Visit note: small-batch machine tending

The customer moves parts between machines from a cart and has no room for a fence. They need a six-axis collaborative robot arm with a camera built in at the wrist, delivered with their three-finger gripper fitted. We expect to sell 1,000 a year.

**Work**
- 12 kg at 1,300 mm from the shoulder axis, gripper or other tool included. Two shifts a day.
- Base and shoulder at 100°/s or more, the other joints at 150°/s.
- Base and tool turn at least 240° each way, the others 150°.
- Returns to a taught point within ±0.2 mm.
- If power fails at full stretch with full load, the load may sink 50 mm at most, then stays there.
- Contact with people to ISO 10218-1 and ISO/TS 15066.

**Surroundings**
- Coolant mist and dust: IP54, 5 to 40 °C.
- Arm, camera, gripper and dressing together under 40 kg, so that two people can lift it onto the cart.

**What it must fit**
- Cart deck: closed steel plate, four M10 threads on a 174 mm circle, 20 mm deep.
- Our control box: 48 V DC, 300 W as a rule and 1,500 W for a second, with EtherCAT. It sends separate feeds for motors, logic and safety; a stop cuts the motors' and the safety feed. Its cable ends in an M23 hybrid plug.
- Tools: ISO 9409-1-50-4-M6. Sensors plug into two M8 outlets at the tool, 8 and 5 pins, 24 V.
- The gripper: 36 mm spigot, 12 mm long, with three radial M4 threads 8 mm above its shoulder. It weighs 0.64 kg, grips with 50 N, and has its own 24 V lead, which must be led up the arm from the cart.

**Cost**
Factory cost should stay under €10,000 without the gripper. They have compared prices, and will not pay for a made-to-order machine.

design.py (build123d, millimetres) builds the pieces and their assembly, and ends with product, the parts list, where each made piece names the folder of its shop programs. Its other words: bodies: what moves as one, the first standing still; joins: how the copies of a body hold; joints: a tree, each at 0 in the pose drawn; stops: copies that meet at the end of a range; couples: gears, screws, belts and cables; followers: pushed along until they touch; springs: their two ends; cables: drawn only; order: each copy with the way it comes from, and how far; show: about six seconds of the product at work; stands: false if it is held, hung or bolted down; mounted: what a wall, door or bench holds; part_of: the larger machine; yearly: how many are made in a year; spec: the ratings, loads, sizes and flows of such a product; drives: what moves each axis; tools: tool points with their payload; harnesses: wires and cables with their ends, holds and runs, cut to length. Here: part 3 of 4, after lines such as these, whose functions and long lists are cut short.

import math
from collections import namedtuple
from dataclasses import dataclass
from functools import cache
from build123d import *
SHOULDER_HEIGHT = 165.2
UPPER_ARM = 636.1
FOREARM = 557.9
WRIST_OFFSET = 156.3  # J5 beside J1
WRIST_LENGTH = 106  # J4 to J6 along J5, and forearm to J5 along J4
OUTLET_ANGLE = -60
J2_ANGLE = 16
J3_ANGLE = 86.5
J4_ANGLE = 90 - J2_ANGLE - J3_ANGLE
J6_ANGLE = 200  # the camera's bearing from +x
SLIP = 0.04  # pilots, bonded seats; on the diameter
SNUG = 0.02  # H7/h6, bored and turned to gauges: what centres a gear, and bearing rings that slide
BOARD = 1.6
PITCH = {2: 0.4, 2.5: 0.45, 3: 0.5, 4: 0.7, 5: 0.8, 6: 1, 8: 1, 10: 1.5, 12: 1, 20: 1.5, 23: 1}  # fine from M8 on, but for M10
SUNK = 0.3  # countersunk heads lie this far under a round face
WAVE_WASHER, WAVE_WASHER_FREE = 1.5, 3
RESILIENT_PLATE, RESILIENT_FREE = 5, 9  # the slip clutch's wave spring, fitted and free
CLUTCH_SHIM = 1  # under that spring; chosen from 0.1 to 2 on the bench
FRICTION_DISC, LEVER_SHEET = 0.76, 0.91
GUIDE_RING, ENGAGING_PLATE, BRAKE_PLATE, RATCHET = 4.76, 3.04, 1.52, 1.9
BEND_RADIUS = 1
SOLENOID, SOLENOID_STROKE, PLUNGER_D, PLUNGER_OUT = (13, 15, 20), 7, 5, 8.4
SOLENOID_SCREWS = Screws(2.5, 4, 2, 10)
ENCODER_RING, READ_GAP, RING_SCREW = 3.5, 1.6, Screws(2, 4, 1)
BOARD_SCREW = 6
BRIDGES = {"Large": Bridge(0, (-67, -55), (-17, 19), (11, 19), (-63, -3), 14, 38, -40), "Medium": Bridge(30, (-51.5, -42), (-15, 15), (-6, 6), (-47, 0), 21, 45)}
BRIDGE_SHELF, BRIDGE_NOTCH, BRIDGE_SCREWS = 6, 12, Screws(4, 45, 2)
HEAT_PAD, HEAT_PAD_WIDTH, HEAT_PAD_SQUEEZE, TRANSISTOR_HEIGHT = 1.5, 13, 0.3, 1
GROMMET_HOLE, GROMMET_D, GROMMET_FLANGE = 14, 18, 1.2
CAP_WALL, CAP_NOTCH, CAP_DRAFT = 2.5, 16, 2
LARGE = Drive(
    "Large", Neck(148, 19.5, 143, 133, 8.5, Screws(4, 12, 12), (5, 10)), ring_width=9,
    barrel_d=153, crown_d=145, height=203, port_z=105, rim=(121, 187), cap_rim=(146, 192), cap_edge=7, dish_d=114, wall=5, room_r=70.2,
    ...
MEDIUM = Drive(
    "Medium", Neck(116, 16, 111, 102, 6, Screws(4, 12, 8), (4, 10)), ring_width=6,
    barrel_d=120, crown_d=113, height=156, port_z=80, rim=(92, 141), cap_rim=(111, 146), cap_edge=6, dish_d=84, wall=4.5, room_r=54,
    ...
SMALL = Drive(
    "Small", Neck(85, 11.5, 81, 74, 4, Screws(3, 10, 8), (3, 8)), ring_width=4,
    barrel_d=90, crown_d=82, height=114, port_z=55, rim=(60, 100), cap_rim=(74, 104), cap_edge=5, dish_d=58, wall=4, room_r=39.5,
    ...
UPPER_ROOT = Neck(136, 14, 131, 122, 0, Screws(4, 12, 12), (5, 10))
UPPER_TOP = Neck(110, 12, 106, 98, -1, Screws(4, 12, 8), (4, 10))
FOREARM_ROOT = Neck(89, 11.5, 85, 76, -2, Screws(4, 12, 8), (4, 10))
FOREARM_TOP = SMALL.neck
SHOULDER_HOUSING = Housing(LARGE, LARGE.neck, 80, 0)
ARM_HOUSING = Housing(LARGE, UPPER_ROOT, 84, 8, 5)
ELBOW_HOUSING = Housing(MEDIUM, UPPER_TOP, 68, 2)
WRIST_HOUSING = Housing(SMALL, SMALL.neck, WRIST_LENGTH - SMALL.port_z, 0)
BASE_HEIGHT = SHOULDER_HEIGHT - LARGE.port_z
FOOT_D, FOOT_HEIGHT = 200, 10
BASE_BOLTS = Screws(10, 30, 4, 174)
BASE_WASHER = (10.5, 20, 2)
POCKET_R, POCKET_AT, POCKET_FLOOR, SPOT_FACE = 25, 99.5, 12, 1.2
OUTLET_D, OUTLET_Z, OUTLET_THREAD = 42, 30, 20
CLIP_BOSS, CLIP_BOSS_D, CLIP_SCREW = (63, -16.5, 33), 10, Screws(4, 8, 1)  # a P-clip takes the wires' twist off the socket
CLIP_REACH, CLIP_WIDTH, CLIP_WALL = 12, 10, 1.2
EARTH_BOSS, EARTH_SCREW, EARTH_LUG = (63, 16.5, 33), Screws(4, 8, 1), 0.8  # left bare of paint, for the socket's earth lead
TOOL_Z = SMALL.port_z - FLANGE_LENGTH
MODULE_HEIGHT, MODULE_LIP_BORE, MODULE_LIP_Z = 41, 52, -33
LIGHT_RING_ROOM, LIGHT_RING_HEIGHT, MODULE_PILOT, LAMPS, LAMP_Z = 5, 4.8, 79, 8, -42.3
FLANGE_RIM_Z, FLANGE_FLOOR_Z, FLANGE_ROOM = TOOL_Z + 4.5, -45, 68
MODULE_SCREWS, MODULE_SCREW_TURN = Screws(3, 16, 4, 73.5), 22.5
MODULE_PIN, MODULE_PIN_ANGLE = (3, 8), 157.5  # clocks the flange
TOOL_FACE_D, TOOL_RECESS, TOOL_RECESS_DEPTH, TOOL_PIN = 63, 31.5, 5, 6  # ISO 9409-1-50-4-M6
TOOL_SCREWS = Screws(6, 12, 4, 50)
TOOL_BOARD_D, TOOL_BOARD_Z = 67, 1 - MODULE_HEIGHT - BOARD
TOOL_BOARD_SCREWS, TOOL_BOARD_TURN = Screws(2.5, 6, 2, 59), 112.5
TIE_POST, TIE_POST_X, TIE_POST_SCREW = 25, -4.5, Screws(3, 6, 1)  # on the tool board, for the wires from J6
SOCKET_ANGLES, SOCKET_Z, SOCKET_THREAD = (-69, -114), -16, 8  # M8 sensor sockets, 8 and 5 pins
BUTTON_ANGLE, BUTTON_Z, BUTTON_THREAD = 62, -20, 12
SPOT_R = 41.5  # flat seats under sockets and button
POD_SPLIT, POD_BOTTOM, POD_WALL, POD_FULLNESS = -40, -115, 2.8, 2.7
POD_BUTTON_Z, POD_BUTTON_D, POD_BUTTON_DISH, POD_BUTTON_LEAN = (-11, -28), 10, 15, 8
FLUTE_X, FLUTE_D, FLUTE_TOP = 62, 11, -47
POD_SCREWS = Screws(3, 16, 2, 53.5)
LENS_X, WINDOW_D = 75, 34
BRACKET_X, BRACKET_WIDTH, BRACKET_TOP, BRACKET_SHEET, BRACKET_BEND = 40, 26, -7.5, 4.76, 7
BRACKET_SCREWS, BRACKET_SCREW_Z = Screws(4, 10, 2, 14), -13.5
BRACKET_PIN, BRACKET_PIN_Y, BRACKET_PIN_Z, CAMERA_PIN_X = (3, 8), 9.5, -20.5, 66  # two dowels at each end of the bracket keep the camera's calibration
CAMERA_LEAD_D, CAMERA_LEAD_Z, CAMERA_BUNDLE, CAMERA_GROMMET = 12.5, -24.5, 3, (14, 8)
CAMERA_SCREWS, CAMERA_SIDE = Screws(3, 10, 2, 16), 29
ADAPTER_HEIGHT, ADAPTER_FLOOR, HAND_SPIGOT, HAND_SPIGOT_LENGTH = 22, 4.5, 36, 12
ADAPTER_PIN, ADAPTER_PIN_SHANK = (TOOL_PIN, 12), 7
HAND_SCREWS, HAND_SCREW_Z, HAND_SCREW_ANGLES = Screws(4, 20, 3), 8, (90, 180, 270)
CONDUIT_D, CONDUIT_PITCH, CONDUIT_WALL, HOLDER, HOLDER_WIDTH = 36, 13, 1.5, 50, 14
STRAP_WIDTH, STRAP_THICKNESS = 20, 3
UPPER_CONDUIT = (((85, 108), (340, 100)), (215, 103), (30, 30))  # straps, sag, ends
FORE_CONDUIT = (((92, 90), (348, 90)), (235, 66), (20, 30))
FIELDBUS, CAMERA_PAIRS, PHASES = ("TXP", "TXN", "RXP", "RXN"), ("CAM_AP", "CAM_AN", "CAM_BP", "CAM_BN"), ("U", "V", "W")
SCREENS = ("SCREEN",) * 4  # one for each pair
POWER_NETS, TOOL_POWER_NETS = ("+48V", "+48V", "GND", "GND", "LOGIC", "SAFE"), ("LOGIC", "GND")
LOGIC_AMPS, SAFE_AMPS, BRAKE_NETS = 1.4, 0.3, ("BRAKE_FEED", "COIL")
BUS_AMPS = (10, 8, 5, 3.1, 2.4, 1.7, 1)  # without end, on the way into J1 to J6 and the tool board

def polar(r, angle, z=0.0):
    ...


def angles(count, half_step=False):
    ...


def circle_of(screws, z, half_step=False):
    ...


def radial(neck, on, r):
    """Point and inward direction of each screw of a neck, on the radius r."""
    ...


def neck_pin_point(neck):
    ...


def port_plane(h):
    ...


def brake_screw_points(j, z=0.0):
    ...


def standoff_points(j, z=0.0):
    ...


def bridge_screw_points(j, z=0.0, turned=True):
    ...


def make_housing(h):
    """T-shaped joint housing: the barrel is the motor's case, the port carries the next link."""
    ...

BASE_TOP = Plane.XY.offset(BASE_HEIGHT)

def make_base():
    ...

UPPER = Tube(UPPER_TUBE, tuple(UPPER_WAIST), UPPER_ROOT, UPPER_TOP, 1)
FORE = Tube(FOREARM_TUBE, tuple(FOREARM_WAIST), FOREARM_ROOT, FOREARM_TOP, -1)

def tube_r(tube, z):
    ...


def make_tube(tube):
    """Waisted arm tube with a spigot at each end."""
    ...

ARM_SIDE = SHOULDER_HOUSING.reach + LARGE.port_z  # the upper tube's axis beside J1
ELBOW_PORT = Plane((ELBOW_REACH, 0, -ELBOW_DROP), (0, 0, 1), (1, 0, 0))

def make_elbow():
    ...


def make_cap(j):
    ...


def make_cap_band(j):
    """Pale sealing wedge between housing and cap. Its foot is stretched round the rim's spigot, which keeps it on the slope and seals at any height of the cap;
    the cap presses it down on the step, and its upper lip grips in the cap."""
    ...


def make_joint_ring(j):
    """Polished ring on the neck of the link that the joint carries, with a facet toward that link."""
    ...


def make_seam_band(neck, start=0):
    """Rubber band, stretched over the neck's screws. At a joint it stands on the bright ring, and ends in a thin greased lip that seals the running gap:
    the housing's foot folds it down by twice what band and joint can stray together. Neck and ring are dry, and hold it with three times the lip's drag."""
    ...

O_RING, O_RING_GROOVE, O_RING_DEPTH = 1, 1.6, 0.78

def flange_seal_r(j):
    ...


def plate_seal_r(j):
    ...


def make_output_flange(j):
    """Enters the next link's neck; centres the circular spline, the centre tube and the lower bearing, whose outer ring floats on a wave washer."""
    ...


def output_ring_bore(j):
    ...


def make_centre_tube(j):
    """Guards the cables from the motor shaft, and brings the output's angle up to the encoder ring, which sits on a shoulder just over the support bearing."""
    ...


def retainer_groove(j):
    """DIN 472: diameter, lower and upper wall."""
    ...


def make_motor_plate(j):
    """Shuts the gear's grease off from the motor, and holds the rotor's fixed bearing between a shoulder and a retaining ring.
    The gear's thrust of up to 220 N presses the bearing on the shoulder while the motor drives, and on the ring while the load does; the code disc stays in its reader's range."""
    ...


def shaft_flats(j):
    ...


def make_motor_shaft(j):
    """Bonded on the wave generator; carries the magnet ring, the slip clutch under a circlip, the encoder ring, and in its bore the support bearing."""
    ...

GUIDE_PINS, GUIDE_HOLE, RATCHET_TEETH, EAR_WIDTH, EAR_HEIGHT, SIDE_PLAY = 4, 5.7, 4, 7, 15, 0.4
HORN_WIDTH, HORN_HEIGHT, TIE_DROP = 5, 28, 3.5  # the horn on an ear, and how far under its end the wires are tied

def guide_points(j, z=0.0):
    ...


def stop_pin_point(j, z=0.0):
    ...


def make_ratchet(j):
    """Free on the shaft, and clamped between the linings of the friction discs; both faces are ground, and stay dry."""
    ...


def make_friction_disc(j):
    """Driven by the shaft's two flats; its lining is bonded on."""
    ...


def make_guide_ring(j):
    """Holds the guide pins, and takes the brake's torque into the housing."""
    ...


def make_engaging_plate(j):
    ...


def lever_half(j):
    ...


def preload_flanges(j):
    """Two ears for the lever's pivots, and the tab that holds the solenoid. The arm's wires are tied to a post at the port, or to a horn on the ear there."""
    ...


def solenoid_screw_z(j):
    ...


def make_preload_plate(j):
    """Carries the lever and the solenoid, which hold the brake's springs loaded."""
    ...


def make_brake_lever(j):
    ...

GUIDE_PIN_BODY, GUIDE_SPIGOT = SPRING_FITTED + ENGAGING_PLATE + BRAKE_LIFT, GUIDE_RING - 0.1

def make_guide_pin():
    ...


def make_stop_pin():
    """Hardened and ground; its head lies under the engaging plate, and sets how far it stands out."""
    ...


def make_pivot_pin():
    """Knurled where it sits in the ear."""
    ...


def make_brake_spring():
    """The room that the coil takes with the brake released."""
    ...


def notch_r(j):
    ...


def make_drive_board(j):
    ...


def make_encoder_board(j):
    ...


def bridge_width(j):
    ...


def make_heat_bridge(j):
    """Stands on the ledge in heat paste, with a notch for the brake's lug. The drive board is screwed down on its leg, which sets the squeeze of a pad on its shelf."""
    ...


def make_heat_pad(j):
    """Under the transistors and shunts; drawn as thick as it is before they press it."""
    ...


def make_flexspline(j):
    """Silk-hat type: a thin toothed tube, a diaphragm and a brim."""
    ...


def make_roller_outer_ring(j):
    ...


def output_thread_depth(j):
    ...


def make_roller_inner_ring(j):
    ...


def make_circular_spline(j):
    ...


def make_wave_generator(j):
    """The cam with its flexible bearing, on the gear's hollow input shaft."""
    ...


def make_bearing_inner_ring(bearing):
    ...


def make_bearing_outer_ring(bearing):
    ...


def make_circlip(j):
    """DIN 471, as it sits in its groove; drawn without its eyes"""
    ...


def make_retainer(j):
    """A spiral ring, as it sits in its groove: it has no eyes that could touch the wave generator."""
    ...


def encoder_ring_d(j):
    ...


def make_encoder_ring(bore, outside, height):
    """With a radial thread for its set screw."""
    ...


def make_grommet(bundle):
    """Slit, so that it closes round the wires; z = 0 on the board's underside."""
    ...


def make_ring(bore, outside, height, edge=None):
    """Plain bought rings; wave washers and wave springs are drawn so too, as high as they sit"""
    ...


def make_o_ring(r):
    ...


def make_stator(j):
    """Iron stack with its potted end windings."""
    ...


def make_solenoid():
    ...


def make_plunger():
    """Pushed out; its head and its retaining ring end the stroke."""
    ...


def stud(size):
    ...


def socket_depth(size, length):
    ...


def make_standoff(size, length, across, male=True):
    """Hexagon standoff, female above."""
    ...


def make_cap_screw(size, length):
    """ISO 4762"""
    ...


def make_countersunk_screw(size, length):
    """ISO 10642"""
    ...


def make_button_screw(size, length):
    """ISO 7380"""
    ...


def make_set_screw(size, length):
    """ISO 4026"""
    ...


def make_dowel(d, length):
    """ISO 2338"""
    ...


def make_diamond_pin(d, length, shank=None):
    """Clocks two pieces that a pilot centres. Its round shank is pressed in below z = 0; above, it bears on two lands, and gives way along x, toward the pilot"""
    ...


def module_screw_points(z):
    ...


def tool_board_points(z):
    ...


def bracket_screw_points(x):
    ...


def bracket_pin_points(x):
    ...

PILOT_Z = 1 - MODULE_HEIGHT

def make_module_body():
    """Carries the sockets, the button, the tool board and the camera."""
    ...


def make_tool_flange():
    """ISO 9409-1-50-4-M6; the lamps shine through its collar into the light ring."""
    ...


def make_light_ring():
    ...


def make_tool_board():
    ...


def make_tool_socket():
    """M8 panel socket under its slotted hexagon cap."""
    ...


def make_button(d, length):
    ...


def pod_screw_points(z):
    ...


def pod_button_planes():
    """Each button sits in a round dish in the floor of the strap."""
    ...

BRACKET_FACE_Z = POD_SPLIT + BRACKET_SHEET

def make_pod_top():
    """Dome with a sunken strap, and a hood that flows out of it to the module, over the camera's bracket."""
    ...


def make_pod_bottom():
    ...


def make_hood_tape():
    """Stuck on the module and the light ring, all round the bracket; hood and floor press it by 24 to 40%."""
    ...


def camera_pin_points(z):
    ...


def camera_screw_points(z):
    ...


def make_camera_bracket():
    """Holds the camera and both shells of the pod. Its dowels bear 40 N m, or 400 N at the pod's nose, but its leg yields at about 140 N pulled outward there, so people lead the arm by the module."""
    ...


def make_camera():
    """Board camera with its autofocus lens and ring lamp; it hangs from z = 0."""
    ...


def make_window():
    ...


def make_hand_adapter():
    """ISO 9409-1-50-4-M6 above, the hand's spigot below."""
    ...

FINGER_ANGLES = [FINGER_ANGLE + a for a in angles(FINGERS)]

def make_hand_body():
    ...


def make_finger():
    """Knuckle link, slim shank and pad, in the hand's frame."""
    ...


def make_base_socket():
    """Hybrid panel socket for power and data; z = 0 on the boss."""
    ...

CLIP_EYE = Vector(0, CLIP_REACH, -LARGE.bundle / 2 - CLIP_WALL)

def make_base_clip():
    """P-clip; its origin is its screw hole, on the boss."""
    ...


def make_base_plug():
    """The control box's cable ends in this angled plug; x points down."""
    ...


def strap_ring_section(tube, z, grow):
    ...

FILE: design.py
@cache
def make_strap(tube, z, reach):
    """Hook-and-loop strap with a saddle and a ring that holds the conduit."""
    with BuildPart() as strap:
        revolve(strap_ring_section(tube, z, STRAP_THICKNESS), Axis.Z)
        with BuildSketch(Plane.XY.offset(z)):
            with Locations((0, -reach)):
                RectangleRounded(HOLDER, HOLDER, 16)
            with Locations((0, -tube_r(tube, z) + 4)):
                RectangleRounded(36, 19, 2, align=(Align.CENTER, Align.MAX))
                Rectangle(22, reach - tube_r(tube, z), align=(Align.CENTER, Align.MAX))
            with Locations((0, -reach)):
                Circle(CONDUIT_D / 2 + 0.05, mode=Mode.SUBTRACT)
        extrude(amount=HOLDER_WIDTH / 2, both=True)
        revolve(strap_ring_section(tube, z, 0.03), Axis.Z, mode=Mode.SUBTRACT)
    return strap.part


def conduit_way(straps, sag, ends):
    """Straight through each holder, and sagging between them."""
    (z0, n0), (z1, n1), along = *straps, Vector(0, 0, 1)
    points = [Vector(0, -n0, z0 - ends[0]), Vector(0, -n0, z0 + 12), Vector(0, -sag[1], sag[0]), Vector(0, -n1, z1 - 12), Vector(0, -n1, z1 + ends[1])]
    return Wire([Edge.make_line(*points[:2]), Edge.make_spline(points[1:4], [along, along]), Edge.make_line(*points[3:])])


@cache
def make_conduit(straps, sag, ends):
    """The links that lie between two straps; the loops across the joints are drawn as cables."""
    path = conduit_way(straps, sag, ends)
    links = round(path.length / CONDUIT_PITCH)

    def rings(stations, wall=0.0):
        return [Face(Wire.make_circle(r - wall, Plane(path @ t, (1, 0, 0), path % t))) for t, r in stations]

    r = CONDUIT_D / 2
    outside = [((k + part) / links, r - dip) for k in range(links) for part, dip in ((0, 3), (0.2, 0), (0.8, 0))] + [(1, r - 3)]
    with BuildPart() as conduit:
        loft(rings(outside), ruled=True)
        loft(rings(outside, CONDUIT_WALL), ruled=True, mode=Mode.SUBTRACT)
    return conduit.part


# ================================================================ where the links stand
def leaning(angle):
    """A direction in the arm's plane, so many degrees forward of upright."""
    return Vector(-math.sin(math.radians(angle)), 0, math.cos(math.radians(angle)))


UP, SIDE = Vector(0, 0, 1), Vector(0, 1, 0)
ALONG_UPPER, ALONG_FORE, ALONG_WRIST = leaning(J2_ANGLE), leaning(J2_ANGLE + J3_ANGLE), leaning(J2_ANGLE + J3_ANGLE + J4_ANGLE)
DECK = UP * (BASE_BOLTS.length - POCKET_FLOOR - BASE_WASHER[2])  # the base's bolts reach this far into the cart
SHOULDER_POINT = DECK + UP * SHOULDER_HEIGHT
ELBOW_POINT = SHOULDER_POINT + ALONG_UPPER * UPPER_ARM
WRIST_POINT = ELBOW_POINT + ALONG_FORE * FOREARM + SIDE * WRIST_OFFSET
HEAD_POINT = WRIST_POINT + ALONG_WRIST * WRIST_LENGTH

BASE = Pos(DECK) * Rot(0, 0, OUTLET_ANGLE)
J1 = Plane(DECK + UP * BASE_HEIGHT, SIDE, UP).location
J2 = Plane(SHOULDER_POINT + SIDE * SHOULDER_HOUSING.reach, ALONG_UPPER, SIDE).location
J3 = Plane(ELBOW_POINT + SIDE * (ARM_SIDE - MEDIUM.port_z), -ALONG_UPPER, SIDE).location
J4 = Plane(WRIST_POINT - SIDE * WRIST_HOUSING.reach, -ALONG_FORE, -SIDE).location
J5 = Plane(WRIST_POINT + ALONG_WRIST * SMALL.port_z, -SIDE, -ALONG_WRIST).location
J6 = Plane(HEAD_POINT - UP * SMALL.port_z, -ALONG_WRIST, UP).location
ELBOW = Plane(J3.position, ALONG_FORE, SIDE).location
MODULE = Pos(J6.position) * Rot(0, 0, J6_ANGLE)
ADAPTER = MODULE * Pos(0, 0, TOOL_Z - ADAPTER_HEIGHT)
OUTLET = BASE * Plane((FOOT_D / 2, 0, OUTLET_Z), (0, 0, -1), (1, 0, 0)).location


def port_of(frame, housing):
    return frame * port_plane(housing).location


# The four seams of the tubes: the neck, where it stands, and its link
Seam = namedtuple("Seam", "name neck frame link")
SEAMS = [
    Seam("Upper root", UPPER_ROOT, port_of(J2, ARM_HOUSING), "upper arm"),
    Seam("Upper top", UPPER_TOP, port_of(J3, ELBOW_HOUSING), "upper arm"),
    Seam("Forearm root", FOREARM_ROOT, ELBOW * ELBOW_PORT.location, "forearm"),
    Seam("Forearm top", FOREARM_TOP, port_of(J4, WRIST_HOUSING), "forearm")]
UPPER_FRAME = SEAMS[0].frame * Pos(0, 0, UPPER_ROOT.length)
FORE_FRAME = SEAMS[2].frame * Pos(0, 0, FOREARM_ROOT.length)

Joint = namedtuple("Joint", "name drive housing frame link output output_link axis travel angle")
JOINTS = [
    Joint("J1", LARGE, "Shoulder housing-1", J1, "shoulder", BASE * BASE_TOP.location, "base", UP, 270, -OUTLET_ANGLE),
    Joint("J2", LARGE, "Arm housing-1", J2, "upper arm", port_of(J1, SHOULDER_HOUSING), "shoulder", -SIDE, 180, J2_ANGLE),
    Joint("J3", MEDIUM, "Elbow housing-1", J3, "upper arm", ELBOW, "forearm", -SIDE, 166, J3_ANGLE),
    Joint("J4", SMALL, "Wrist housing-1", J4, "forearm", port_of(J5, WRIST_HOUSING), "wrist 1", -SIDE, 180, J4_ANGLE),
    Joint("J5", SMALL, "Wrist housing-2", J5, "wrist 1", port_of(J6, WRIST_HOUSING), "wrist 2", ALONG_WRIST, 180, 90),
    Joint("J6", SMALL, "Wrist housing-3", J6, "wrist 2", MODULE, "tool", -UP, 265, 180 - J6_ANGLE)]


def pointing(at, way):
    """Places a screw with its head's face at a point, and its shank along a way."""
    return Plane(at, z_dir=-Vector(way)).location


def neck_pin_place(neck):
    return Plane(neck_pin_point(neck), x_dir=(0, 1, 0), z_dir=-UP).location


def neck_screw_places(neck):
    return [pointing(at, way) for at, way in radial(neck, Plane.XY, neck.outside / 2 - SUNK)]


# ================================================================ what a joint is built from
def made(material, finish):
    return {"material": material, "finish": finish}


def bought(name, finish=None, **more):
    return {"bought": name, **({"finish": finish} if finish else {}), **more}


def screw(standard, screws):
    return bought(f"{standard} M{screws.size:g}x{screws.length}")


def dowel(pin):
    return bought("ISO2338 {}x{}".format(*pin))


def diamond_pin(pin):
    return bought("hardened and ground diamond dowel pin {} m6 x {}".format(*pin), "steel")


def thread(size, start, end, male=False):
    return {"male": male, "d": size, "pitch": PITCH[size], "from": list(start), "to": list(end)}


# The foundry brings the castings to T6 before they are machined; that step is not listed
CASTING, BAR, EXTRUSION, SHEET, RUBBER = "aluminium A356", "aluminium 6061-T6", "aluminium 6063-T6", "steel DC01", "rubber EPDM"
HARD_SHEET, PIN_STEEL, CASE_STEEL, PLATE, DISC_STEEL = "wear steel 450 HB", "bolt steel 23MnB4", "case-hardening steel 16MnCr5", "structural steel S355", "spring steel"
DARK, LIGHT, SILVER = "#5b5a59 paint", "#aeb1b4 paint", "#b9babd paint"
Fitted = namedtuple("Fitted", "shape carrier places piece shared", defaults=[False])

@cache
def joint_parts(j):
    """Each part: its maker, what carries it (housing, output, centre tube, motor or a part of the brake), its places in that frame, and how it is listed."""
    here, turned = [Pos()], Rot(0, 0, j.brake_angle)
    gear = f"strain wave reducer SHF-{j.gear}-{j.ratio}-2SH with sealed crossed roller bearing"
    motor, magnet = f"frameless servo motor {j.stator_d} x {j.iron}, {j.motor}", f"push solenoid 48 V, {SOLENOID_STROKE} mm stroke, 3 N at its start on a 20 W pulse, 5 N held on 2 W"
    bearing, support = ("ball bearing {}-2RS {}x{}x{}".format(*sizes) for sizes in (j.bearing, j.support))
    outside, ring_d, spring_d = j.bearing[2], encoder_ring_d(j), min(2 * j.clutch_r, j.magnet_bore)
    pivot_y, board_screws = lever_half(j) + SIDE_PLAY + BRAKE_PLATE, j.mounts._replace(length=BOARD_SCREW)

    def up(*heights):
        return [Pos(0, 0, z) for z in heights]

    def standoff(size, length, across, points, finish="brass", material="brass C360"):
        threads = [thread(size, (0, 0, 0), (0, 0, -stud(size)), True), thread(size, (0, 0, length), (0, 0, length - socket_depth(size, length)))]
        return Fitted(lambda: make_standoff(size, length, across), "housing", [Pos(p) for p in points],
                      bought(f"{finish} hexagon standoff M{size} x {length}, male and female", finish, material=material, threads=threads))

    def board_standoff(level, z):
        return standoff(j.mounts.size, j.standoffs[level], 2 * j.mounts.size - 1, standoff_points(j, z))

    def encoder_ring(kind, finish, bore, carrier, z, height=ENCODER_RING):
        hole = [(-d / 2, 0, height / 2) for d in (ring_d, bore)]
        return Fitted(lambda: make_encoder_ring(bore, ring_d, height), carrier, up(z), bought(
            f"{kind} {bore} x {ring_d:g} on an aluminium hub", finish, grams=round(ring_d / 4), threads=[thread(RING_SCREW.size, *hole)]))

    def ring_screw(across, carrier, z, height=ENCODER_RING):
        place = pointing((-across / 2 - RING_SCREW.length, 0, z + height / 2), (1, 0, 0))
        return Fitted(lambda: make_set_screw(*RING_SCREW[:2]), carrier, [place], screw("ISO4026", RING_SCREW), True)

    def o_ring(r, carrier, z):
        return Fitted(lambda: make_o_ring(r), carrier, up(z), bought(f"ORING {2 * r - O_RING:g}x{O_RING}"))

    cooling = {}
    if bridge := BRIDGES.get(j.name):
        stands = [Rot(0, 0, bridge.turn)]
        cooling["heat bridge"] = Fitted(lambda: make_heat_bridge(j), "housing", stands, made(EXTRUSION, "aluminium"))
        cooling["bridge screw"] = Fitted(lambda: make_cap_screw(*BRIDGE_SCREWS[:2]), "housing", [Pos(p) for p in bridge_screw_points(j, j.driver_z + BOARD)], screw("ISO4762", BRIDGE_SCREWS))
        if bridge.nose:
            cooling["heat pad"] = Fitted(lambda: make_heat_pad(j), "housing", stands, bought(
                f"insulating thermal gap pad {bridge_width(j)} x {HEAT_PAD_WIDTH} x {HEAT_PAD}, 5 W/m K", "#7f9fc4 rubber", material="silicone"))
    return {
        **cooling,
        "flexspline": Fitted(lambda: make_flexspline(j), "housing", here, bought(gear, "steel", grams=j.grams["flexspline"])),
        "roller outer ring": Fitted(lambda: make_roller_outer_ring(j), "housing", here, bought(gear, "blackened steel", grams=j.grams["outer"])),
        "roller inner ring": Fitted(lambda: make_roller_inner_ring(j), "output", here, bought(gear, "steel", grams=j.grams["inner"], threads=[
            thread(j.output_screws.size, p, p + UP * output_thread_depth(j)) for p in circle_of(j.output_screws, j.roller_z, True)])),
        "circular spline": Fitted(lambda: make_circular_spline(j), "output", here, bought(gear, "blackened steel", grams=j.grams["spline"])),
        "wave generator": Fitted(lambda: make_wave_generator(j), "motor", here, bought(gear, "steel", grams=j.grams["cam"])),
        "gear screw": Fitted(lambda: make_cap_screw(*j.gear_screws[:2]), "housing", [pointing(p, UP) for p in circle_of(j.gear_screws, j.roller_z, True)], screw("ISO4762", j.gear_screws)),
        "output flange": Fitted(lambda: make_output_flange(j), "output", here, made(BAR, "aluminium")),
        "output screw": Fitted(lambda: make_cap_screw(*j.output_screws[:2]), "output", [pointing(p, UP) for p in circle_of(j.output_screws, j.neck.seat, True)], screw("ISO4762", j.output_screws)),
        "flange seal": o_ring(flange_seal_r(j), "output", j.spline_z - O_RING_DEPTH / 2),
        "centre tube": Fitted(lambda: make_centre_tube(j), "centre tube", here, made(BAR, "aluminium")),
        "bearing inner ring": Fitted(lambda: make_bearing_inner_ring(j.bearing), "motor", up(j.lower_bearing_z, j.upper_bearing_z), bought(bearing, "steel")),
        "lower bearing ring": Fitted(lambda: make_bearing_outer_ring(j.bearing), "output", up(j.lower_bearing_z), bought(bearing, "steel")),
        "upper bearing ring": Fitted(lambda: make_bearing_outer_ring(j.bearing), "housing", up(j.upper_bearing_z), bought(bearing, "steel")),
        "bearing retainer": Fitted(lambda: make_retainer(j), "housing", up(retainer_groove(j)[1]), bought(
            f"spiral retaining ring {outside} x {j.retainer[2]:g} for a DIN 472 groove", "steel", material="spring steel", flexible=True)),
        "wave washer": Fitted(lambda: make_ring(outside - 4.6, outside - 0.4, WAVE_WASHER), "output", up(j.washer_z), bought(f"bearing preload wave washer {outside} x 0.4, free height {WAVE_WASHER_FREE}", "steel")),
        "motor plate": Fitted(lambda: make_motor_plate(j), "housing", here, made(BAR, "aluminium")),
        "plate seal": o_ring(plate_seal_r(j), "housing", j.plate_z + O_RING_DEPTH / 2),
        "motor shaft": Fitted(lambda: make_motor_shaft(j), "motor", here, made("steel C45", "steel")),
        "support inner ring": Fitted(lambda: make_bearing_inner_ring(j.support), "centre tube", up(j.support_z), bought(support, "steel")),
        "support outer ring": Fitted(lambda: make_bearing_outer_ring(j.support), "motor", up(j.support_z), bought(support, "steel")),
        "stator": Fitted(lambda: make_stator(j), "housing", here, bought(motor, "copper", grams=j.grams["stator"])),
        "magnet ring": Fitted(lambda: make_ring(j.magnet_bore, j.rotor_d, j.iron, 0.3), "motor", up(j.iron_z), bought(motor, "steel", grams=j.grams["magnets"])),
        "clutch shim": Fitted(lambda: make_ring(j.seat_d + 0.1, spring_d, CLUTCH_SHIM), "motor", up(j.clutch_z), bought(
            f"shim ring {j.seat_d} x {spring_d:g} x {CLUTCH_SHIM}, from a set in steps of 0.1", "steel", material="spring steel")),
        "resilient plate": Fitted(lambda: make_ring(j.seat_d + 0.6, spring_d, RESILIENT_PLATE), "motor", up(j.clutch_z + CLUTCH_SHIM), bought(
            f"crest-to-crest wave spring {spring_d:g}, free height {RESILIENT_FREE}, {j.preload} N at {RESILIENT_PLATE}", "blackened steel", material="spring steel", grams=round(j.preload / 25))),
        "friction disc": Fitted(lambda: make_friction_disc(j), "motor", up(j.disc_z, j.circlip_z - FRICTION_DISC), made(DISC_STEEL, "steel")),
        "friction lining": Fitted(lambda: make_ring(j.seat_d + 1, 2 * j.clutch_r, j.lining), "motor", up(j.ratchet_z - j.lining, j.ratchet_z + RATCHET), bought(
            f"resin-bonded brake lining {2 * j.clutch_r:g} x {j.seat_d + 1} x {j.lining}, friction 0.35 dry on steel", "#6b5a48 plastic", material="bakelite")),
        "ratchet": Fitted(lambda: make_ratchet(j), "ratchet", up(j.ratchet_z), made("steel C45", "steel")),
        "circlip": Fitted(lambda: make_circlip(j), "motor", up(j.circlip_z), bought(f"circlip DIN 471 {j.seat_d} x {j.circlip[1]}", "blackened steel", material="spring steel", flexible=True)),
        "guide ring": Fitted(lambda: make_guide_ring(j), "housing", [turned * Pos(0, 0, j.ledge_z)], made(PLATE, "blackened steel")),
        "preload plate": Fitted(lambda: make_preload_plate(j), "housing", [turned * Pos(0, 0, j.deck_z)], made(SHEET, "zinc steel")),
        "brake screw": Fitted(lambda: make_cap_screw(*j.mounts[:2]), "housing", [Pos(p) for p in brake_screw_points(j, j.deck_z + BRAKE_PLATE)], screw("ISO4762", j.mounts)),
        "engaging plate": Fitted(lambda: make_engaging_plate(j), "brake plate", [turned * Pos(0, 0, j.engaging_z)], made(HARD_SHEET, "blackened steel")),
        "brake lever": Fitted(lambda: make_brake_lever(j), "brake lever", [turned * Pos(0, 0, j.lever_z)], made(SHEET, "zinc steel")),
        "guide pin": Fitted(make_guide_pin, "housing", [turned * Pos(p) for p in guide_points(j, j.deck_z + GUIDE_PIN_BODY)], made(PIN_STEEL, "blackened steel"), True),
        "brake spring": Fitted(make_brake_spring, "housing", [turned * Pos(p) for p in guide_points(j, j.deck_z)], made("spring steel", "steel"), True),
        "stop pin": Fitted(make_stop_pin, "brake plate", [turned * pointing(stop_pin_point(j, j.engaging_z), UP)], made(CASE_STEEL, "blackened steel"), True),
        "pivot pin": Fitted(make_pivot_pin, "housing", [turned * pointing((j.pivot_x, side * pivot_y, j.pivot_z), (0, -side, 0)) for side in (1, -1)], made(PIN_STEEL, "blackened steel"), True),
        "solenoid": Fitted(make_solenoid, "housing", [turned * Pos(j.plunger_x, 0, j.solenoid_z)], bought(magnet, "zinc steel", grams=21, threads=[
            thread(SOLENOID_SCREWS.size, (SOLENOID[0] / 2, 0, z - j.solenoid_z), (SOLENOID[0] / 2 - 3.2, 0, z - j.solenoid_z)) for z in solenoid_screw_z(j)]), True),
        "plunger": Fitted(make_plunger, "brake plunger", [turned * Pos(j.plunger_x, 0, j.solenoid_z)], bought(magnet, "steel", grams=4.5), True),
        "solenoid screw": Fitted(lambda: make_button_screw(*SOLENOID_SCREWS[:2]), "housing", [
            turned * pointing((j.plunger_x + SOLENOID[0] / 2 + BRAKE_PLATE, 0, z), (-1, 0, 0)) for z in solenoid_screw_z(j)], screw("ISO7380", SOLENOID_SCREWS), True),
        "motor encoder ring": encoder_ring("reflective optical encoder disc with index, 318 lines an inch,", "aluminium", j.seat_d, "motor", j.motor_ring_z, j.disc_hub),
        "motor ring screw": ring_screw(shaft_flats(j), "motor", j.motor_ring_z, j.disc_hub),
        "output encoder ring": encoder_ring("absolute magnetic encoder ring with two poles, 40 mT at its reader,", "black plastic", output_ring_bore(j), "centre tube", j.output_ring_z),
        "output ring screw": ring_screw(output_ring_bore(j) - SNUG, "centre tube", j.output_ring_z),
        "encoder board": Fitted(lambda: make_encoder_board(j), "housing", up(j.encoder_z), made("FR4", "green plastic")),
        "drive board": Fitted(lambda: make_drive_board(j), "housing", up(j.driver_z), made("FR4", "green plastic")),
        "lower standoff": board_standoff(0, j.ledge_z),
        "middle standoff": board_standoff(1, j.encoder_z + BOARD),
        "board screw": Fitted(lambda: make_button_screw(*board_screws[:2]), "housing", [Pos(p) for p in standoff_points(j, j.driver_z + BOARD)], screw("ISO7380", board_screws)),
        "grommet": Fitted(lambda: make_grommet(j.bundle), "housing", up(j.driver_z), bought(f"slit strain relief grommet, hole {GROMMET_HOLE}, bore {j.bundle}", "black rubber", material=RUBBER)),
        "cap pillar": standoff(j.posts.size, j.pillar, 2 * j.posts.size, circle_of(j.posts, j.ledge_z, True), "zinc steel", "free-cutting steel 11SMnPb30"),
        "cap band": Fitted(lambda: make_cap_band(j), "housing", here, made(RUBBER, "#b4b4b2 rubber")),
        "cap": Fitted(lambda: make_cap(j), "housing", here, made("PC-ABS", "#5b5a59 plastic")),
        "cap screw": Fitted(lambda: make_cap_screw(*j.posts[:2]), "housing", [Pos(p) for p in circle_of(j.posts, j.boss_z + CAP_WALL, True)], screw("ISO4762", j.posts)),
        "joint ring": Fitted(lambda: make_joint_ring(j), "output", here, made(BAR, "chrome")),
        "neck screw": Fitted(lambda: make_countersunk_screw(*j.neck.screws[:2]), "output", neck_screw_places(j.neck), screw("ISO10642", j.neck.screws)),
        "neck pin": Fitted(lambda: make_diamond_pin(*j.neck.pin), "output", [neck_pin_place(j.neck)], diamond_pin(j.neck.pin)),
        "seam band": Fitted(lambda: make_seam_band(j.neck, j.ring_width), "output", here, made(RUBBER, "#4e4d4c rubber")),
    }


def sharing(drive, role):
    """The joints that take the same piece in this role."""
    return [joint for joint in JOINTS if joint.drive is drive or joint_parts(drive)[role].shared]


def fitted(role, drive=SMALL):
    """All copies of one piece, joint after joint."""
    part = joint_parts(drive)[role]
    return [(joint.output if part.carrier == "output" else joint.frame) * place * part.shape() for joint in sharing(drive, role) for place in joint_parts(joint.drive)[role].places]


def piece_name(drive, role):
    return role.capitalize() if joint_parts(drive)[role].shared else f"{drive.name} {role}"


def copies(joint, *roles):
    """The names of one joint's copies in these roles."""
    names = []
    for role in roles:
        count = len(joint_parts(joint.drive)[role].places)
        first = [other.name for other in sharing(joint.drive, role)].index(joint.name) * count
        names += [f"{piece_name(joint.drive, role)}-{first + k + 1}" for k in range(count)]
    return names


def copy(joint, role, k=0):
    return copies(joint, role)[k]


def seam_screws(seam):
    return [seam.frame * place * make_countersunk_screw(*seam.neck.screws[:2]) for place in neck_screw_places(seam.neck)]


def seam_pin(seam):
    return seam.frame * neck_pin_place(seam.neck) * make_diamond_pin(*seam.neck.pin)


if __name__ == "__main__":
    assembly = Compound(children=[
        BASE * make_base(),  # Base-1
        *[BASE * Pos(p) * make_ring(*BASE_WASHER) for p in circle_of(BASE_BOLTS, POCKET_FLOOR, True)],  # Base washer
        *[BASE * Pos(p) * make_cap_screw(*BASE_BOLTS[:2]) for p in circle_of(BASE_BOLTS, POCKET_FLOOR + BASE_WASHER[2], True)],  # Base bolt
        OUTLET * make_base_socket(),  # Base socket-1
        OUTLET * make_base_plug(),  # Base plug-1
        BASE * Pos(CLIP_BOSS) * make_base_clip(),  # Base clip-1
        BASE * pointing(Vector(CLIP_BOSS) - UP * CLIP_WALL, UP) * make_cap_screw(*CLIP_SCREW[:2]),  # Base clip screw-1
        BASE * pointing(Vector(EARTH_BOSS) - UP * EARTH_LUG, UP) * make_cap_screw(*EARTH_SCREW[:2]),  # Earth screw-1
        J1 * make_housing(SHOULDER_HOUSING),  # Shoulder housing-1
        J2 * make_housing(ARM_HOUSING),  # Arm housing-1
        UPPER_FRAME * make_tube(UPPER),  # Upper tube-1
        J3 * make_housing(ELBOW_HOUSING),  # Elbow housing-1
        ELBOW * make_elbow(),  # Elbow-1
        FORE_FRAME * make_tube(FORE),  # Forearm tube-1
        *[frame * make_housing(WRIST_HOUSING) for frame in (J4, J5, J6)],  # Wrist housing
        *seam_screws(SEAMS[0]),  # Upper root screw
        *seam_screws(SEAMS[1]),  # Upper top screw
        *seam_screws(SEAMS[2]),  # Forearm root screw
        *seam_screws(SEAMS[3]),  # Forearm top screw
        seam_pin(SEAMS[0]),  # Upper root pin-1
        seam_pin(SEAMS[1]),  # Upper top pin-1
        seam_pin(SEAMS[2]),  # Forearm root pin-1
        seam_pin(SEAMS[3]),  # Forearm top pin-1
        SEAMS[0].frame * make_seam_band(UPPER_ROOT),  # Upper root band-1
        SEAMS[1].frame * make_seam_band(UPPER_TOP),  # Upper top band-1
        SEAMS[2].frame * make_seam_band(FOREARM_ROOT),  # Forearm root band-1
        SEAMS[3].frame * make_seam_band(FOREARM_TOP),  # Forearm top band-1
        *fitted("flexspline", LARGE),  # Large flexspline
        *fitted("roller outer ring", LARGE),  # Large roller outer ring
        *fitted("roller inner ring", LARGE),  # Large roller inner ring
        *fitted("circular spline", LARGE),  # Large circular spline
        *fitted("wave generator", LARGE),  # Large wave generator
        *fitted("gear screw", LARGE),  # Large gear screw
        *fitted("output flange", LARGE),  # Large output flange
        *fitted("output screw", LARGE),  # Large output screw
        *fitted("flange seal", LARGE),  # Large flange seal
        *fitted("centre tube", LARGE),  # Large centre tube
        *fitted("bearing inner ring", LARGE),  # Large bearing inner ring
        *fitted("lower bearing ring", LARGE),  # Large lower bearing ring
        *fitted("upper bearing ring", LARGE),  # Large upper bearing ring
        *fitted("bearing retainer", LARGE),  # Large bearing retainer
        *fitted("wave washer", LARGE),  # Large wave washer
        *fitted("motor plate", LARGE),  # Large motor plate
        *fitted("plate seal", LARGE),  # Large plate seal
        *fitted("motor shaft", LARGE),  # Large motor shaft
        *fitted("support inner ring", LARGE),  # Large support inner ring
        *fitted("support outer ring", LARGE),  # Large support outer ring
        *fitted("stator", LARGE),  # Large stator
        *fitted("magnet ring", LARGE),  # Large magnet ring
        *fitted("clutch shim", LARGE),  # Large clutch shim
        *fitted("resilient plate", LARGE),  # Large resilient plate
        *fitted("friction disc", LARGE),  # Large friction disc
        *fitted("friction lining", LARGE),  # Large friction lining
        *fitted("ratchet", LARGE),  # Large ratchet
        *fitted("circlip", LARGE),  # Large circlip
        *fitted("guide ring", LARGE),  # Large guide ring
        *fitted("preload plate", LARGE),  # Large preload plate
        *fitted("brake screw", LARGE),  # Large brake screw
        *fitted("engaging plate", LARGE),  # Large engaging plate
        *fitted("brake lever", LARGE),  # Large brake lever
        *fitted("motor encoder ring", LARGE),  # Large motor encoder ring
        *fitted("output encoder ring", LARGE),  # Large output encoder ring
        *fitted("encoder board", LARGE),  # Large encoder board
        *fitted("drive board", LARGE),  # Large drive board
        *fitted("lower standoff", LARGE),  # Large lower standoff
        *fitted("middle standoff", LARGE),  # Large middle standoff
        *fitted("board screw", LARGE),  # Large board screw
        *fitted("heat bridge", LARGE),  # Large heat bridge
        *fitted("heat pad", LARGE),  # Large heat pad
        *fitted("bridge screw", LARGE),  # Large bridge screw
        *fitted("grommet", LARGE),  # Large grommet
        *fitted("cap pillar", LARGE),  # Large cap pillar
        *fitted("cap band", LARGE),  # Large cap band
        *fitted("cap", LARGE),  # Large cap
        *fitted("cap screw", LARGE),  # Large cap screw
        *fitted("joint ring", LARGE),  # Large joint ring
        *fitted("neck screw", LARGE),  # Large neck screw
        *fitted("neck pin", LARGE),  # Large neck pin
        *fitted("seam band", LARGE),  # Large seam band
        *fitted("flexspline", MEDIUM),  # Medium flexspline
        *fitted("roller outer ring", MEDIUM),  # Medium roller outer ring
        *fitted("roller inner ring", MEDIUM),  # Medium roller inner ring
        *fitted("circular spline", MEDIUM),  # Medium circular spline
        *fitted("wave generator", MEDIUM),  # Medium wave generator
        *fitted("gear screw", MEDIUM),  # Medium gear screw
        *fitted("output flange", MEDIUM),  # Medium output flange
        *fitted("output screw", MEDIUM),  # Medium output screw
        *fitted("flange seal", MEDIUM),  # Medium flange seal
        *fitted("centre tube", MEDIUM),  # Medium centre tube
        *fitted("bearing inner ring", MEDIUM),  # Medium bearing inner ring
        *fitted("lower bearing ring", MEDIUM),  # Medium lower bearing ring
        *fitted("upper bearing ring", MEDIUM),  # Medium upper bearing ring
        *fitted("bearing retainer", MEDIUM),  # Medium bearing retainer
        *fitted("wave washer", MEDIUM),  # Medium wave washer
        *fitted("motor plate", MEDIUM),  # Medium motor plate
        *fitted("plate seal", MEDIUM),  # Medium plate seal
        *fitted("motor shaft", MEDIUM),  # Medium motor shaft
        *fitted("support inner ring", MEDIUM),  # Medium support inner ring
        *fitted("support outer ring", MEDIUM),  # Medium support outer ring
        *fitted("stator", MEDIUM),  # Medium stator
        *fitted("magnet ring", MEDIUM),  # Medium magnet ring
        *fitted("clutch shim", MEDIUM),  # Medium clutch shim
        *fitted("resilient plate", MEDIUM),  # Medium resilient plate
        *fitted("friction disc", MEDIUM),  # Medium friction disc
        *fitted("friction lining", MEDIUM),  # Medium friction lining
        *fitted("ratchet", MEDIUM),  # Medium ratchet
        *fitted("circlip", MEDIUM),  # Medium circlip
        *fitted("guide ring", MEDIUM),  # Medium guide ring
        *fitted("preload plate", MEDIUM),  # Medium preload plate
        *fitted("brake screw", MEDIUM),  # Medium brake screw
        *fitted("engaging plate", MEDIUM),  # Medium engaging plate
        *fitted("brake lever", MEDIUM),  # Medium brake lever
        *fitted("motor encoder ring", MEDIUM),  # Medium motor encoder ring
        *fitted("output encoder ring", MEDIUM),  # Medium output encoder ring
        *fitted("encoder board", MEDIUM),  # Medium encoder board
        *fitted("drive board", MEDIUM),  # Medium drive board
        *fitted("lower standoff", MEDIUM),  # Medium lower standoff
        *fitted("middle standoff", MEDIUM),  # Medium middle standoff
        *fitted("board screw", MEDIUM),  # Medium board screw
        *fitted("heat bridge", MEDIUM),  # Medium heat bridge
        *fitted("bridge screw", MEDIUM),  # Medium bridge screw
        *fitted("grommet", MEDIUM),  # Medium grommet
        *fitted("cap pillar", MEDIUM),  # Medium cap pillar
        *fitted("cap band", MEDIUM),  # Medium cap band
        *fitted("cap", MEDIUM),  # Medium cap
        *fitted("cap screw", MEDIUM),  # Medium cap screw
        *fitted("joint ring", MEDIUM),  # Medium joint ring
        *fitted("neck screw", MEDIUM),  # Medium neck screw
        *fitted("neck pin", MEDIUM),  # Medium neck pin
        *fitted("seam band", MEDIUM),  # Medium seam band
        *fitted("flexspline", SMALL),  # Small flexspline
        *fitted("roller outer ring", SMALL),  # Small roller outer ring
        *fitted("roller inner ring", SMALL),  # Small roller inner ring
        *fitted("circular spline", SMALL),  # Small circular spline
        *fitted("wave generator", SMALL),  # Small wave generator
        *fitted("gear screw", SMALL),  # Small gear screw
        *fitted("output flange", SMALL),  # Small output flange
        *fitted("output screw", SMALL),  # Small output screw
        *fitted("flange seal", SMALL),  # Small flange seal
        *fitted("centre tube", SMALL),  # Small centre tube
        *fitted("bearing inner ring", SMALL),  # Small bearing inner ring
        *fitted("lower bearing ring", SMALL),  # Small lower bearing ring
        *fitted("upper bearing ring", SMALL),  # Small upper bearing ring
        *fitted("bearing retainer", SMALL),  # Small bearing retainer
        *fitted("wave washer", SMALL),  # Small wave washer
        *fitted("motor plate", SMALL),  # Small motor plate
        *fitted("plate seal", SMALL),  # Small plate seal
        *fitted("motor shaft", SMALL),  # Small motor shaft
        *fitted("support inner ring", SMALL),  # Small support inner ring
        *fitted("support outer ring", SMALL),  # Small support outer ring
        *fitted("stator", SMALL),  # Small stator
        *fitted("magnet ring", SMALL),  # Small magnet ring
        *fitted("clutch shim", SMALL),  # Small clutch shim
        *fitted("resilient plate", SMALL),  # Small resilient plate
        *fitted("friction disc", SMALL),  # Small friction disc
        *fitted("friction lining", SMALL),  # Small friction lining
        *fitted("ratchet", SMALL),  # Small ratchet
        *fitted("circlip", SMALL),  # Small circlip
        *fitted("guide ring", SMALL),  # Small guide ring
        *fitted("preload plate", SMALL),  # Small preload plate
        *fitted("brake screw", SMALL),  # Small brake screw
        *fitted("engaging plate", SMALL),  # Small engaging plate
        *fitted("brake lever", SMALL),  # Small brake lever
        *fitted("motor encoder ring", SMALL),  # Small motor encoder ring
        *fitted("output encoder ring", SMALL),  # Small output encoder ring
        *fitted("encoder board", SMALL),  # Small encoder board
        *fitted("drive board", SMALL),  # Small drive board
        *fitted("lower standoff", SMALL),  # Small lower standoff
        *fitted("middle standoff", SMALL),  # Small middle standoff
        *fitted("board screw", SMALL),  # Small board screw
        *fitted("grommet", SMALL),  # Small grommet
        *fitted("cap pillar", SMALL),  # Small cap pillar
        *fitted("cap band", SMALL),  # Small cap band
        *fitted("cap", SMALL),  # Small cap
        *fitted("cap screw", SMALL),  # Small cap screw
        *fitted("joint ring", SMALL),  # Small joint ring
        *fitted("neck screw", SMALL),  # Small neck screw
        *fitted("neck pin", SMALL),  # Small neck pin
        *fitted("seam band", SMALL),  # Small seam band
        *fitted("guide pin"),  # Guide pin
        *fitted("brake spring"),  # Brake spring
        *fitted("stop pin"),  # Stop pin
        *fitted("pivot pin"),  # Pivot pin
        *fitted("solenoid"),  # Solenoid
        *fitted("plunger"),  # Plunger
        *fitted("solenoid screw"),  # Solenoid screw
        *fitted("motor ring screw"),  # Motor ring screw
        *fitted("output ring screw"),  # Output ring screw
        MODULE * make_module_body(),  # Module body-1
        *[MODULE * pointing(polar(SPOT_R, a, SOCKET_Z), polar(-1, a)) * make_tool_socket() for a in SOCKET_ANGLES],  # Tool socket
        MODULE * pointing(polar(SPOT_R, BUTTON_ANGLE, BUTTON_Z), polar(-1, BUTTON_ANGLE)) * make_button(BUTTON_THREAD, 11),  # Module button-1
        MODULE * Pos(0, 0, TOOL_BOARD_Z) * make_tool_board(),  # Tool board-1
        *[MODULE * pointing(p, UP) * make_button_screw(*TOOL_BOARD_SCREWS[:2]) for p in tool_board_points(TOOL_BOARD_Z)],  # Tool board screw
        MODULE * Pos(TIE_POST_X, 0, PILOT_Z) * make_standoff(TIE_POST_SCREW.size, TIE_POST, 2 * TIE_POST_SCREW.size - 1, False),  # Tie post-1
        MODULE * pointing((TIE_POST_X, 0, TOOL_BOARD_Z), UP) * make_button_screw(*TIE_POST_SCREW[:2]),  # Tie post screw-1
        MODULE * Pos(0, 0, -MODULE_HEIGHT - LIGHT_RING_ROOM) * make_light_ring(),  # Light ring-1
        MODULE * make_tool_flange(),  # Tool flange-1
        MODULE * Rot(0, 0, MODULE_PIN_ANGLE) * Pos(MODULE_SCREWS.circle / 2, 0, PILOT_Z) * make_diamond_pin(*MODULE_PIN),  # Tool flange pin-1
        *[MODULE * pointing(p, UP) * make_cap_screw(*MODULE_SCREWS[:2]) for p in module_screw_points(FLANGE_RIM_Z + MODULE_SCREWS.size + 0.2)],  # Tool flange screw
        MODULE * Pos(0, 0, POD_SPLIT) * make_camera_bracket(),  # Camera bracket-1
        *[MODULE * pointing(p, (-1, 0, 0)) * make_cap_screw(*BRACKET_SCREWS[:2]) for p in bracket_screw_points(BRACKET_X + BRACKET_SHEET)],  # Bracket screw
        *[MODULE * pointing(p, (-1, 0, 0)) * make_dowel(*BRACKET_PIN) for p in bracket_pin_points(BRACKET_X - BRACKET_PIN[1] / 2)],  # Bracket pin
        MODULE * Pos(LENS_X, 0, POD_SPLIT) * make_camera(),  # Camera-1
        *[MODULE * Pos(p) * make_dowel(*BRACKET_PIN) for p in camera_pin_points(POD_SPLIT - BRACKET_PIN[1] / 2)],  # Camera pin
        MODULE * pointing((BRACKET_X - 0.2, 0, CAMERA_LEAD_Z), (1, 0, 0)) * make_ring(CAMERA_BUNDLE, *CAMERA_GROMMET, 0.6),  # Camera grommet-1
        MODULE * make_hood_tape(),  # Hood tape-1
        *[MODULE * Pos(p) * make_cap_screw(*CAMERA_SCREWS[:2]) for p in camera_screw_points(BRACKET_FACE_Z)],  # Camera screw
        MODULE * make_pod_top(),  # Pod top-1
        *[MODULE * plane.location * make_button(POD_BUTTON_D - SLIP, 8) for plane in pod_button_planes()],  # Pod button
        MODULE * make_pod_bottom(),  # Pod bottom-1
        MODULE * Pos(LENS_X, 0, POD_BOTTOM + POD_WALL) * make_window(),  # Window-1
        *[MODULE * pointing(p, UP) * make_cap_screw(*POD_SCREWS[:2]) for p in pod_screw_points(FLUTE_TOP)],  # Pod screw
        ADAPTER * make_hand_adapter(),  # Hand adapter-1
        ADAPTER * Pos(TOOL_SCREWS.circle / 2, 0, ADAPTER_HEIGHT) * make_diamond_pin(*ADAPTER_PIN, ADAPTER_PIN_SHANK),  # Adapter pin-1
        *[ADAPTER * pointing(p, UP) * make_cap_screw(*TOOL_SCREWS[:2]) for p in circle_of(TOOL_SCREWS, ADAPTER_HEIGHT - ADAPTER_FLOOR, True)],  # Adapter screw
        ADAPTER * make_hand_body(),  # Hand-1
        *[ADAPTER * Rot(0, 0, a) * make_finger() for a in FINGER_ANGLES],  # Finger
        *[ADAPTER * pointing(polar(TOOL_FACE_D / 2 - 0.5, a, HAND_SCREW_Z), polar(-1, a)) * make_countersunk_screw(*HAND_SCREWS[:2]) for a in HAND_SCREW_ANGLES],  # Hand screw
        UPPER_FRAME * make_strap(UPPER, *UPPER_CONDUIT[0][0]),  # Upper root strap-1
        UPPER_FRAME * make_strap(UPPER, *UPPER_CONDUIT[0][1]),  # Upper top strap-1
        UPPER_FRAME * make_conduit(*UPPER_CONDUIT),  # Upper conduit-1
        FORE_FRAME * make_strap(FORE, *FORE_CONDUIT[0][0]),  # Forearm root strap-1
        FORE_FRAME * make_strap(FORE, *FORE_CONDUIT[0][1]),  # Forearm top strap-1
        FORE_FRAME * make_conduit(*FORE_CONDUIT),  # Forearm conduit-1
    ])

# ================================================================ wiring
# The control box, which is left out, holds the mains, the first fuses, the stop circuit and, on the arm's side of its contactors, the brake chopper.
# Three feeds of 48 V come from it to the base socket; the arm carries safety extra-low voltage only.
#   +48V, the motors: 10 A without end and 31 A for a second, on two wires a pole; each drive board has a slow fuse for the wires that follow.
#   LOGIC, fused at 2 A: controllers, encoders, fieldbus, camera and tool. No stop cuts it.
#   SAFE, fused at 2 A: the brakes' solenoids and the gate drivers' enable. The motors cannot feed it, and no controller can stand in for it.
# A stop brakes the arm on its motors, then opens SAFE and +48V on two channels: the bridges go off and the brakes fall in.
# Beside the feeds run two EtherCAT pairs and two of the camera. Each is a thin robot cable of its own from plug to plug: a twisted 100 ohm pair in a spiral screen.
# It bears 1340 degrees of twist a metre, so J4 and J5 have 135 mm of free length, and J6 a loop in the end module that gives it 200.
# The screens run on through every board to the base socket, where they join the earth contact; its lead is screwed to the base.
# The fieldbus leaves the robot through the magnetics and the surge clamp of J1's board; the camera has its own.
# At both sides of every joint the bundle is held, by a grommet over the centre tube and by a tie or clip, so that no plug takes twist or pull.
# Each drive board makes its own 12 V and 3.3 V, and feeds its motor (J5), its brake (J6, behind 0.75 A) and its encoder board (J7).
# The motor has an optical disc, since the field of the output's two-pole ring reaches through the encoder board. At power-up the drive finds the rotor's angle
# by current pulses while the brake holds, and then the disc's index within one turn of the motor; the output's ring tells which turn that is.
# It keeps the joint's zero, found on the calibration stand, and its count of turns in flash; without power the brake holds the joint, so the count stays true.
# The tool board makes 24 V, 1.7 A, for the two sockets (J4, J5, behind a resettable fuse) and the camera (J7, behind 0.75 A), and reads the buttons (J6, and through the camera).
HEADER_PLACES = {  # x, y and turn on the board; the motor's header carries the half bridges with it
    "Large": {"power in": (26, 26.5, 270), "power out": (31, -2, 180), "data in": (40, -25, 270), "data out": (28, -38.5, 0), "inverter": (-34, 1, 90), "brake header": (7, 15.5, 0)},
    "Medium": {"power in": (33, -20.5, 90), "power out": (27.5, 20, 270), "data in": (17.5, -18, 0), "data out": (16, -26.5, 0), "inverter": (-32, -9.5, 270), "brake header": (-11, 11.5, 0)},
    "Small": {"power in": (19.5, 5, 90), "power out": (2, 21, 270), "data in": (17.5, -14.5, 90), "data out": (5, -21.5, 90), "inverter": (-14.5, -6.5, 90), "brake header": (-12.5, 9.5, 90)},
    "Tool": {"power in": (-10.5, 11, 180), "data in": (14, -0.5, 180), "socket 8": (-1, -14.5, 270), "socket 5": (-8.5, -12.5, 270), "button": (-0.5, 8.5, 0), "camera": (12.5, 8, 0)},
}
PLUG_HEIGHT = {"GH": 8, "PH": 8.5, "XH": 10, "VH": 16.5, "MSTB": 23}
POWER_PLUG, MOTOR_PLUG = {"Large": "VH", "Medium": "VH", "Small": "XH", "Tool": "XH"}, {"Large": "MSTB", "Medium": "VH", "Small": "XH"}
MOTOR_WIRE = {"Large": "AWG16", "Medium": "AWG18", "Small": "AWG22"}
BUS_WIRE = ("AWG20", "AWG20", "AWG20", "AWG22", "AWG22", "AWG22", "AWG26")
CONTROL_WIRE = ("AWG22", "AWG22", "AWG22", "AWG22", "AWG24", "AWG24")
COLOURS = ("brown", "white", "blue", "black", "grey", "pink", "violet", "orange")
PAIR, PAIR_D, PAIR_COLOURS = "2x0.05 screened twisted pair, 100 ohm robot cable", 1.5, (("yellow", "orange"), ("white", "blue"), ("green", "grey"), ("violet", "pink"))
DATA_NETS = FIELDBUS + CAMERA_PAIRS + SCREENS
SOCKET_LEADS = POWER_NETS + DATA_NETS + ("PE",)
FREE_LENGTHS = {  # of each harness's runs, in turn
    "Large motor": (150,), "Large brake": (40,), "Large encoders": (19,), "Medium motor": (95,), "Medium brake": (31,), "Medium encoders": (19,),
    "Small motor": (80,), "Small brake": (22,), "Small encoders": (18,), "Bus to J1": (27, 50, 230, 60, 68), "Bus to J2": (75, 90, 180, 60, 68),
    "Bus to J3": (75, 90, 130, 334, 145, 57, 62), "Bus to J4": (55, 54, 718, 42, 47), "Bus to J5": (38, 41, 135, 42, 47),
    "Bus to J6": (38, 41, 135, 42, 47), "Bus to tool": (37, 41, 200, 40, 31), "Socket, 8 pins": (34,), "Socket, 5 pins": (32,), "Module button": (34,),
    "Camera": (58, 31), "Pod buttons": (23, 32, 90),
}


def way(frame, x=0, y=0, z=0):
    """A direction of a frame, in the product."""
    return [round(v, 6) for v in (frame * Pos(x, y, z)).position - frame.position]


def spot(frame, x=0, y=0, z=0):
    return [round(v, 2) for v in (frame * Pos(x, y, z)).position]


def harness(name, after, ends, runs, wires, holds=None, joint=None, cables=()):
    """Runs are (first, points, last, cover). Joints of one size share their harnesses."""
    lengths, name = (FREE_LENGTHS[f"{joint.drive.name} {name}"], f"{joint.name} {name}") if joint else (FREE_LENGTHS[name], name)
    runs = [{"via": [first, length, *points, last], **({"cover": cover} if cover else {})} for (first, points, last, cover), length in zip(runs, lengths)]
    return {"name": name, "after": after, "ends": ends, "holds": holds or {}, "runs": runs, "wires": wires, "cables": list(cables)}


def leads(on, frame, count, radius):
    """A unit's own wires, which leave in a ring along z."""
    pins = {str(k + 1): spot(frame, *polar(radius, a)) for k, a in enumerate(angles(count))}
    return {"on": on, "by": "lead", "at": spot(frame), "out": way(frame, z=1), "pins": pins}


def signal_wires(nets, first, last, size="AWG28", amps=0.05):
    return [[net, f"{first}.{k + 1}", f"{last}.{k + 1}", f"{size} PTFE {COLOURS[k]}", amps] for k, net in enumerate(nets)]


def pair(first, last, colours, *cores):
    """A core is its net and its pin at each end; the third is the screen."""
    return {"kind": PAIR, "d": PAIR_D, "from": first, "to": last,
            "cores": [[net, str(start), str(end), colour, amps] for (net, start, end), colour, amps in zip(cores, (*colours, "screen"), (0.02, 0.02, 0))]}


def arch(joint, header, plug, toward, rise=7):
    """The top of the bow from a header of a drive board to a place on it."""
    x, y, _ = HEADER_PLACES[joint.drive.name][header]
    return spot(joint.frame, (x + toward[0]) / 2, (y + toward[1]) / 2, joint.drive.driver_z + BOARD + PLUG_HEIGHT[plug] + rise)


def tie_point(j):
    """Outside the preload plate's post, or beside its horn, in the boards' notch."""
    flange, outside = preload_flanges(j)[3 if j is LARGE else 1], BEND_RADIUS + BRAKE_PLATE
    out, aside, height = (outside + 3, 0, EAR_HEIGHT) if j is LARGE else (outside + 1, EAR_WIDTH / 2 + 3, HORN_HEIGHT)
    return (Vector(*flange.at) + Vector(*flange.out) * out + Vector(aside, 0)).rotate(Axis.Z, j.brake_angle) + UP * (j.deck_z + height - TIE_DROP)


def bus_side(joint, side, after, through_tube, **more):
    """Ends, hold and branches at one drive board, and the trunk's points from there to the joint's mouth."""
    j, frame, tie = joint.drive, joint.frame, tie_point(joint.drive)
    ends = {f"{kind} {side}": {"board": copy(joint, "drive board"), "ref": ref, "after": after, "keyed": f"{'white' if side == 'in' else 'black'} housing", **more}
            for kind, ref in zip(("power", "data"), ("J1", "J3") if side == "in" else ("J2", "J4"))}
    if through_tube:
        hold, toward, down = {"by": copy(joint, "grommet"), "at": spot(frame, z=j.driver_z + BOARD / 2), "after": copy(joint, "grommet")}, (0, 0), []
        trunk = [spot(frame, z=j.port_z), spot(frame, z=j.hub_z)]
        ends[f"power {side}"]["fitted_in_place"] = True
    else:
        hold, toward = {"tie": copy(joint, "preload plate"), "at": spot(frame, *tie), "after": after}, (notch_r(j) + 7, 0)
        down, trunk = [spot(frame, *toward, j.driver_z + 3)], [spot(frame, j.gear_d / 2 + 2, 0, j.port_z + 6)]
    runs = [(f"{kind} {side}", [arch(joint, f"{kind} {side}", plug, toward), *down], side, None) for kind, plug in (("power", POWER_PLUG[j.name]), ("data", "GH"))]
    return ends, {side: {**hold, "along": way(frame, z=1)}}, runs, trunk


def base_side():
    back, eye = OUTLET * Pos(0, 0, -12) * Rot(180, 0, 0), Vector(CLIP_BOSS) + CLIP_EYE
    hold = {"by": "Base clip-1", "at": spot(BASE, *eye), "along": way(BASE, x=1)}
    earth = {"on": "Earth screw-1", "by": "ring M4", "at": spot(BASE, *EARTH_BOSS), "out": way(BASE, x=-1), "row": list(-UP)}
    runs = [("socket", [], "out", None), ("earth", [spot(BASE, 40, 8, eye.Z)], "out", None)]
    return {"socket": leads("Base socket-1", back, len(SOCKET_LEADS), 5), "earth": earth}, {"out": hold}, runs, [spot(BASE, 15, 0, OUTLET_Z + 6)]


def tool_side():
    ends = {"power in": {"board": "Tool board-1", "ref": "J1"}, "data in": {"board": "Tool board-1", "ref": "J3"}}
    hold = {"tie": "Tie post-1", "at": spot(MODULE, TIE_POST_X, -5, PILOT_Z + TIE_POST - 3), "along": way(MODULE, x=1)}
    loop = [spot(MODULE, *p) for p in ((-18, 8, -15), (-4, 23, -12), (13, 11, -10), (6, 0, -8))]
    return ends, {"in": hold}, [(end, [], "in", None) for end in ends], loop


def feed_wires(k, pins):
    """The tool board takes only LOGIC."""
    if k == len(JOINTS):
        return [[net, pins[POWER_NETS.index(net)], f"power in.{n + 1}", f"{BUS_WIRE[k]} PTFE {colour}", BUS_AMPS[k]] for n, (net, colour) in enumerate(zip(TOOL_POWER_NETS, ("brown", "black")))]
    kinds = {"+48V": (BUS_WIRE[k], "red", BUS_AMPS[k] / 2), "GND": (BUS_WIRE[k], "black", BUS_AMPS[k] / 2), "LOGIC": (CONTROL_WIRE[k], "brown", LOGIC_AMPS), "SAFE": (CONTROL_WIRE[k], "yellow", SAFE_AMPS)}
    return [["ONWARD>+48V" if k and net == "+48V" else net, pins[n], f"power in.{n + 1}", "{} PTFE {}".format(*kinds[net]), kinds[net][2]] for n, net in enumerate(POWER_NETS)]
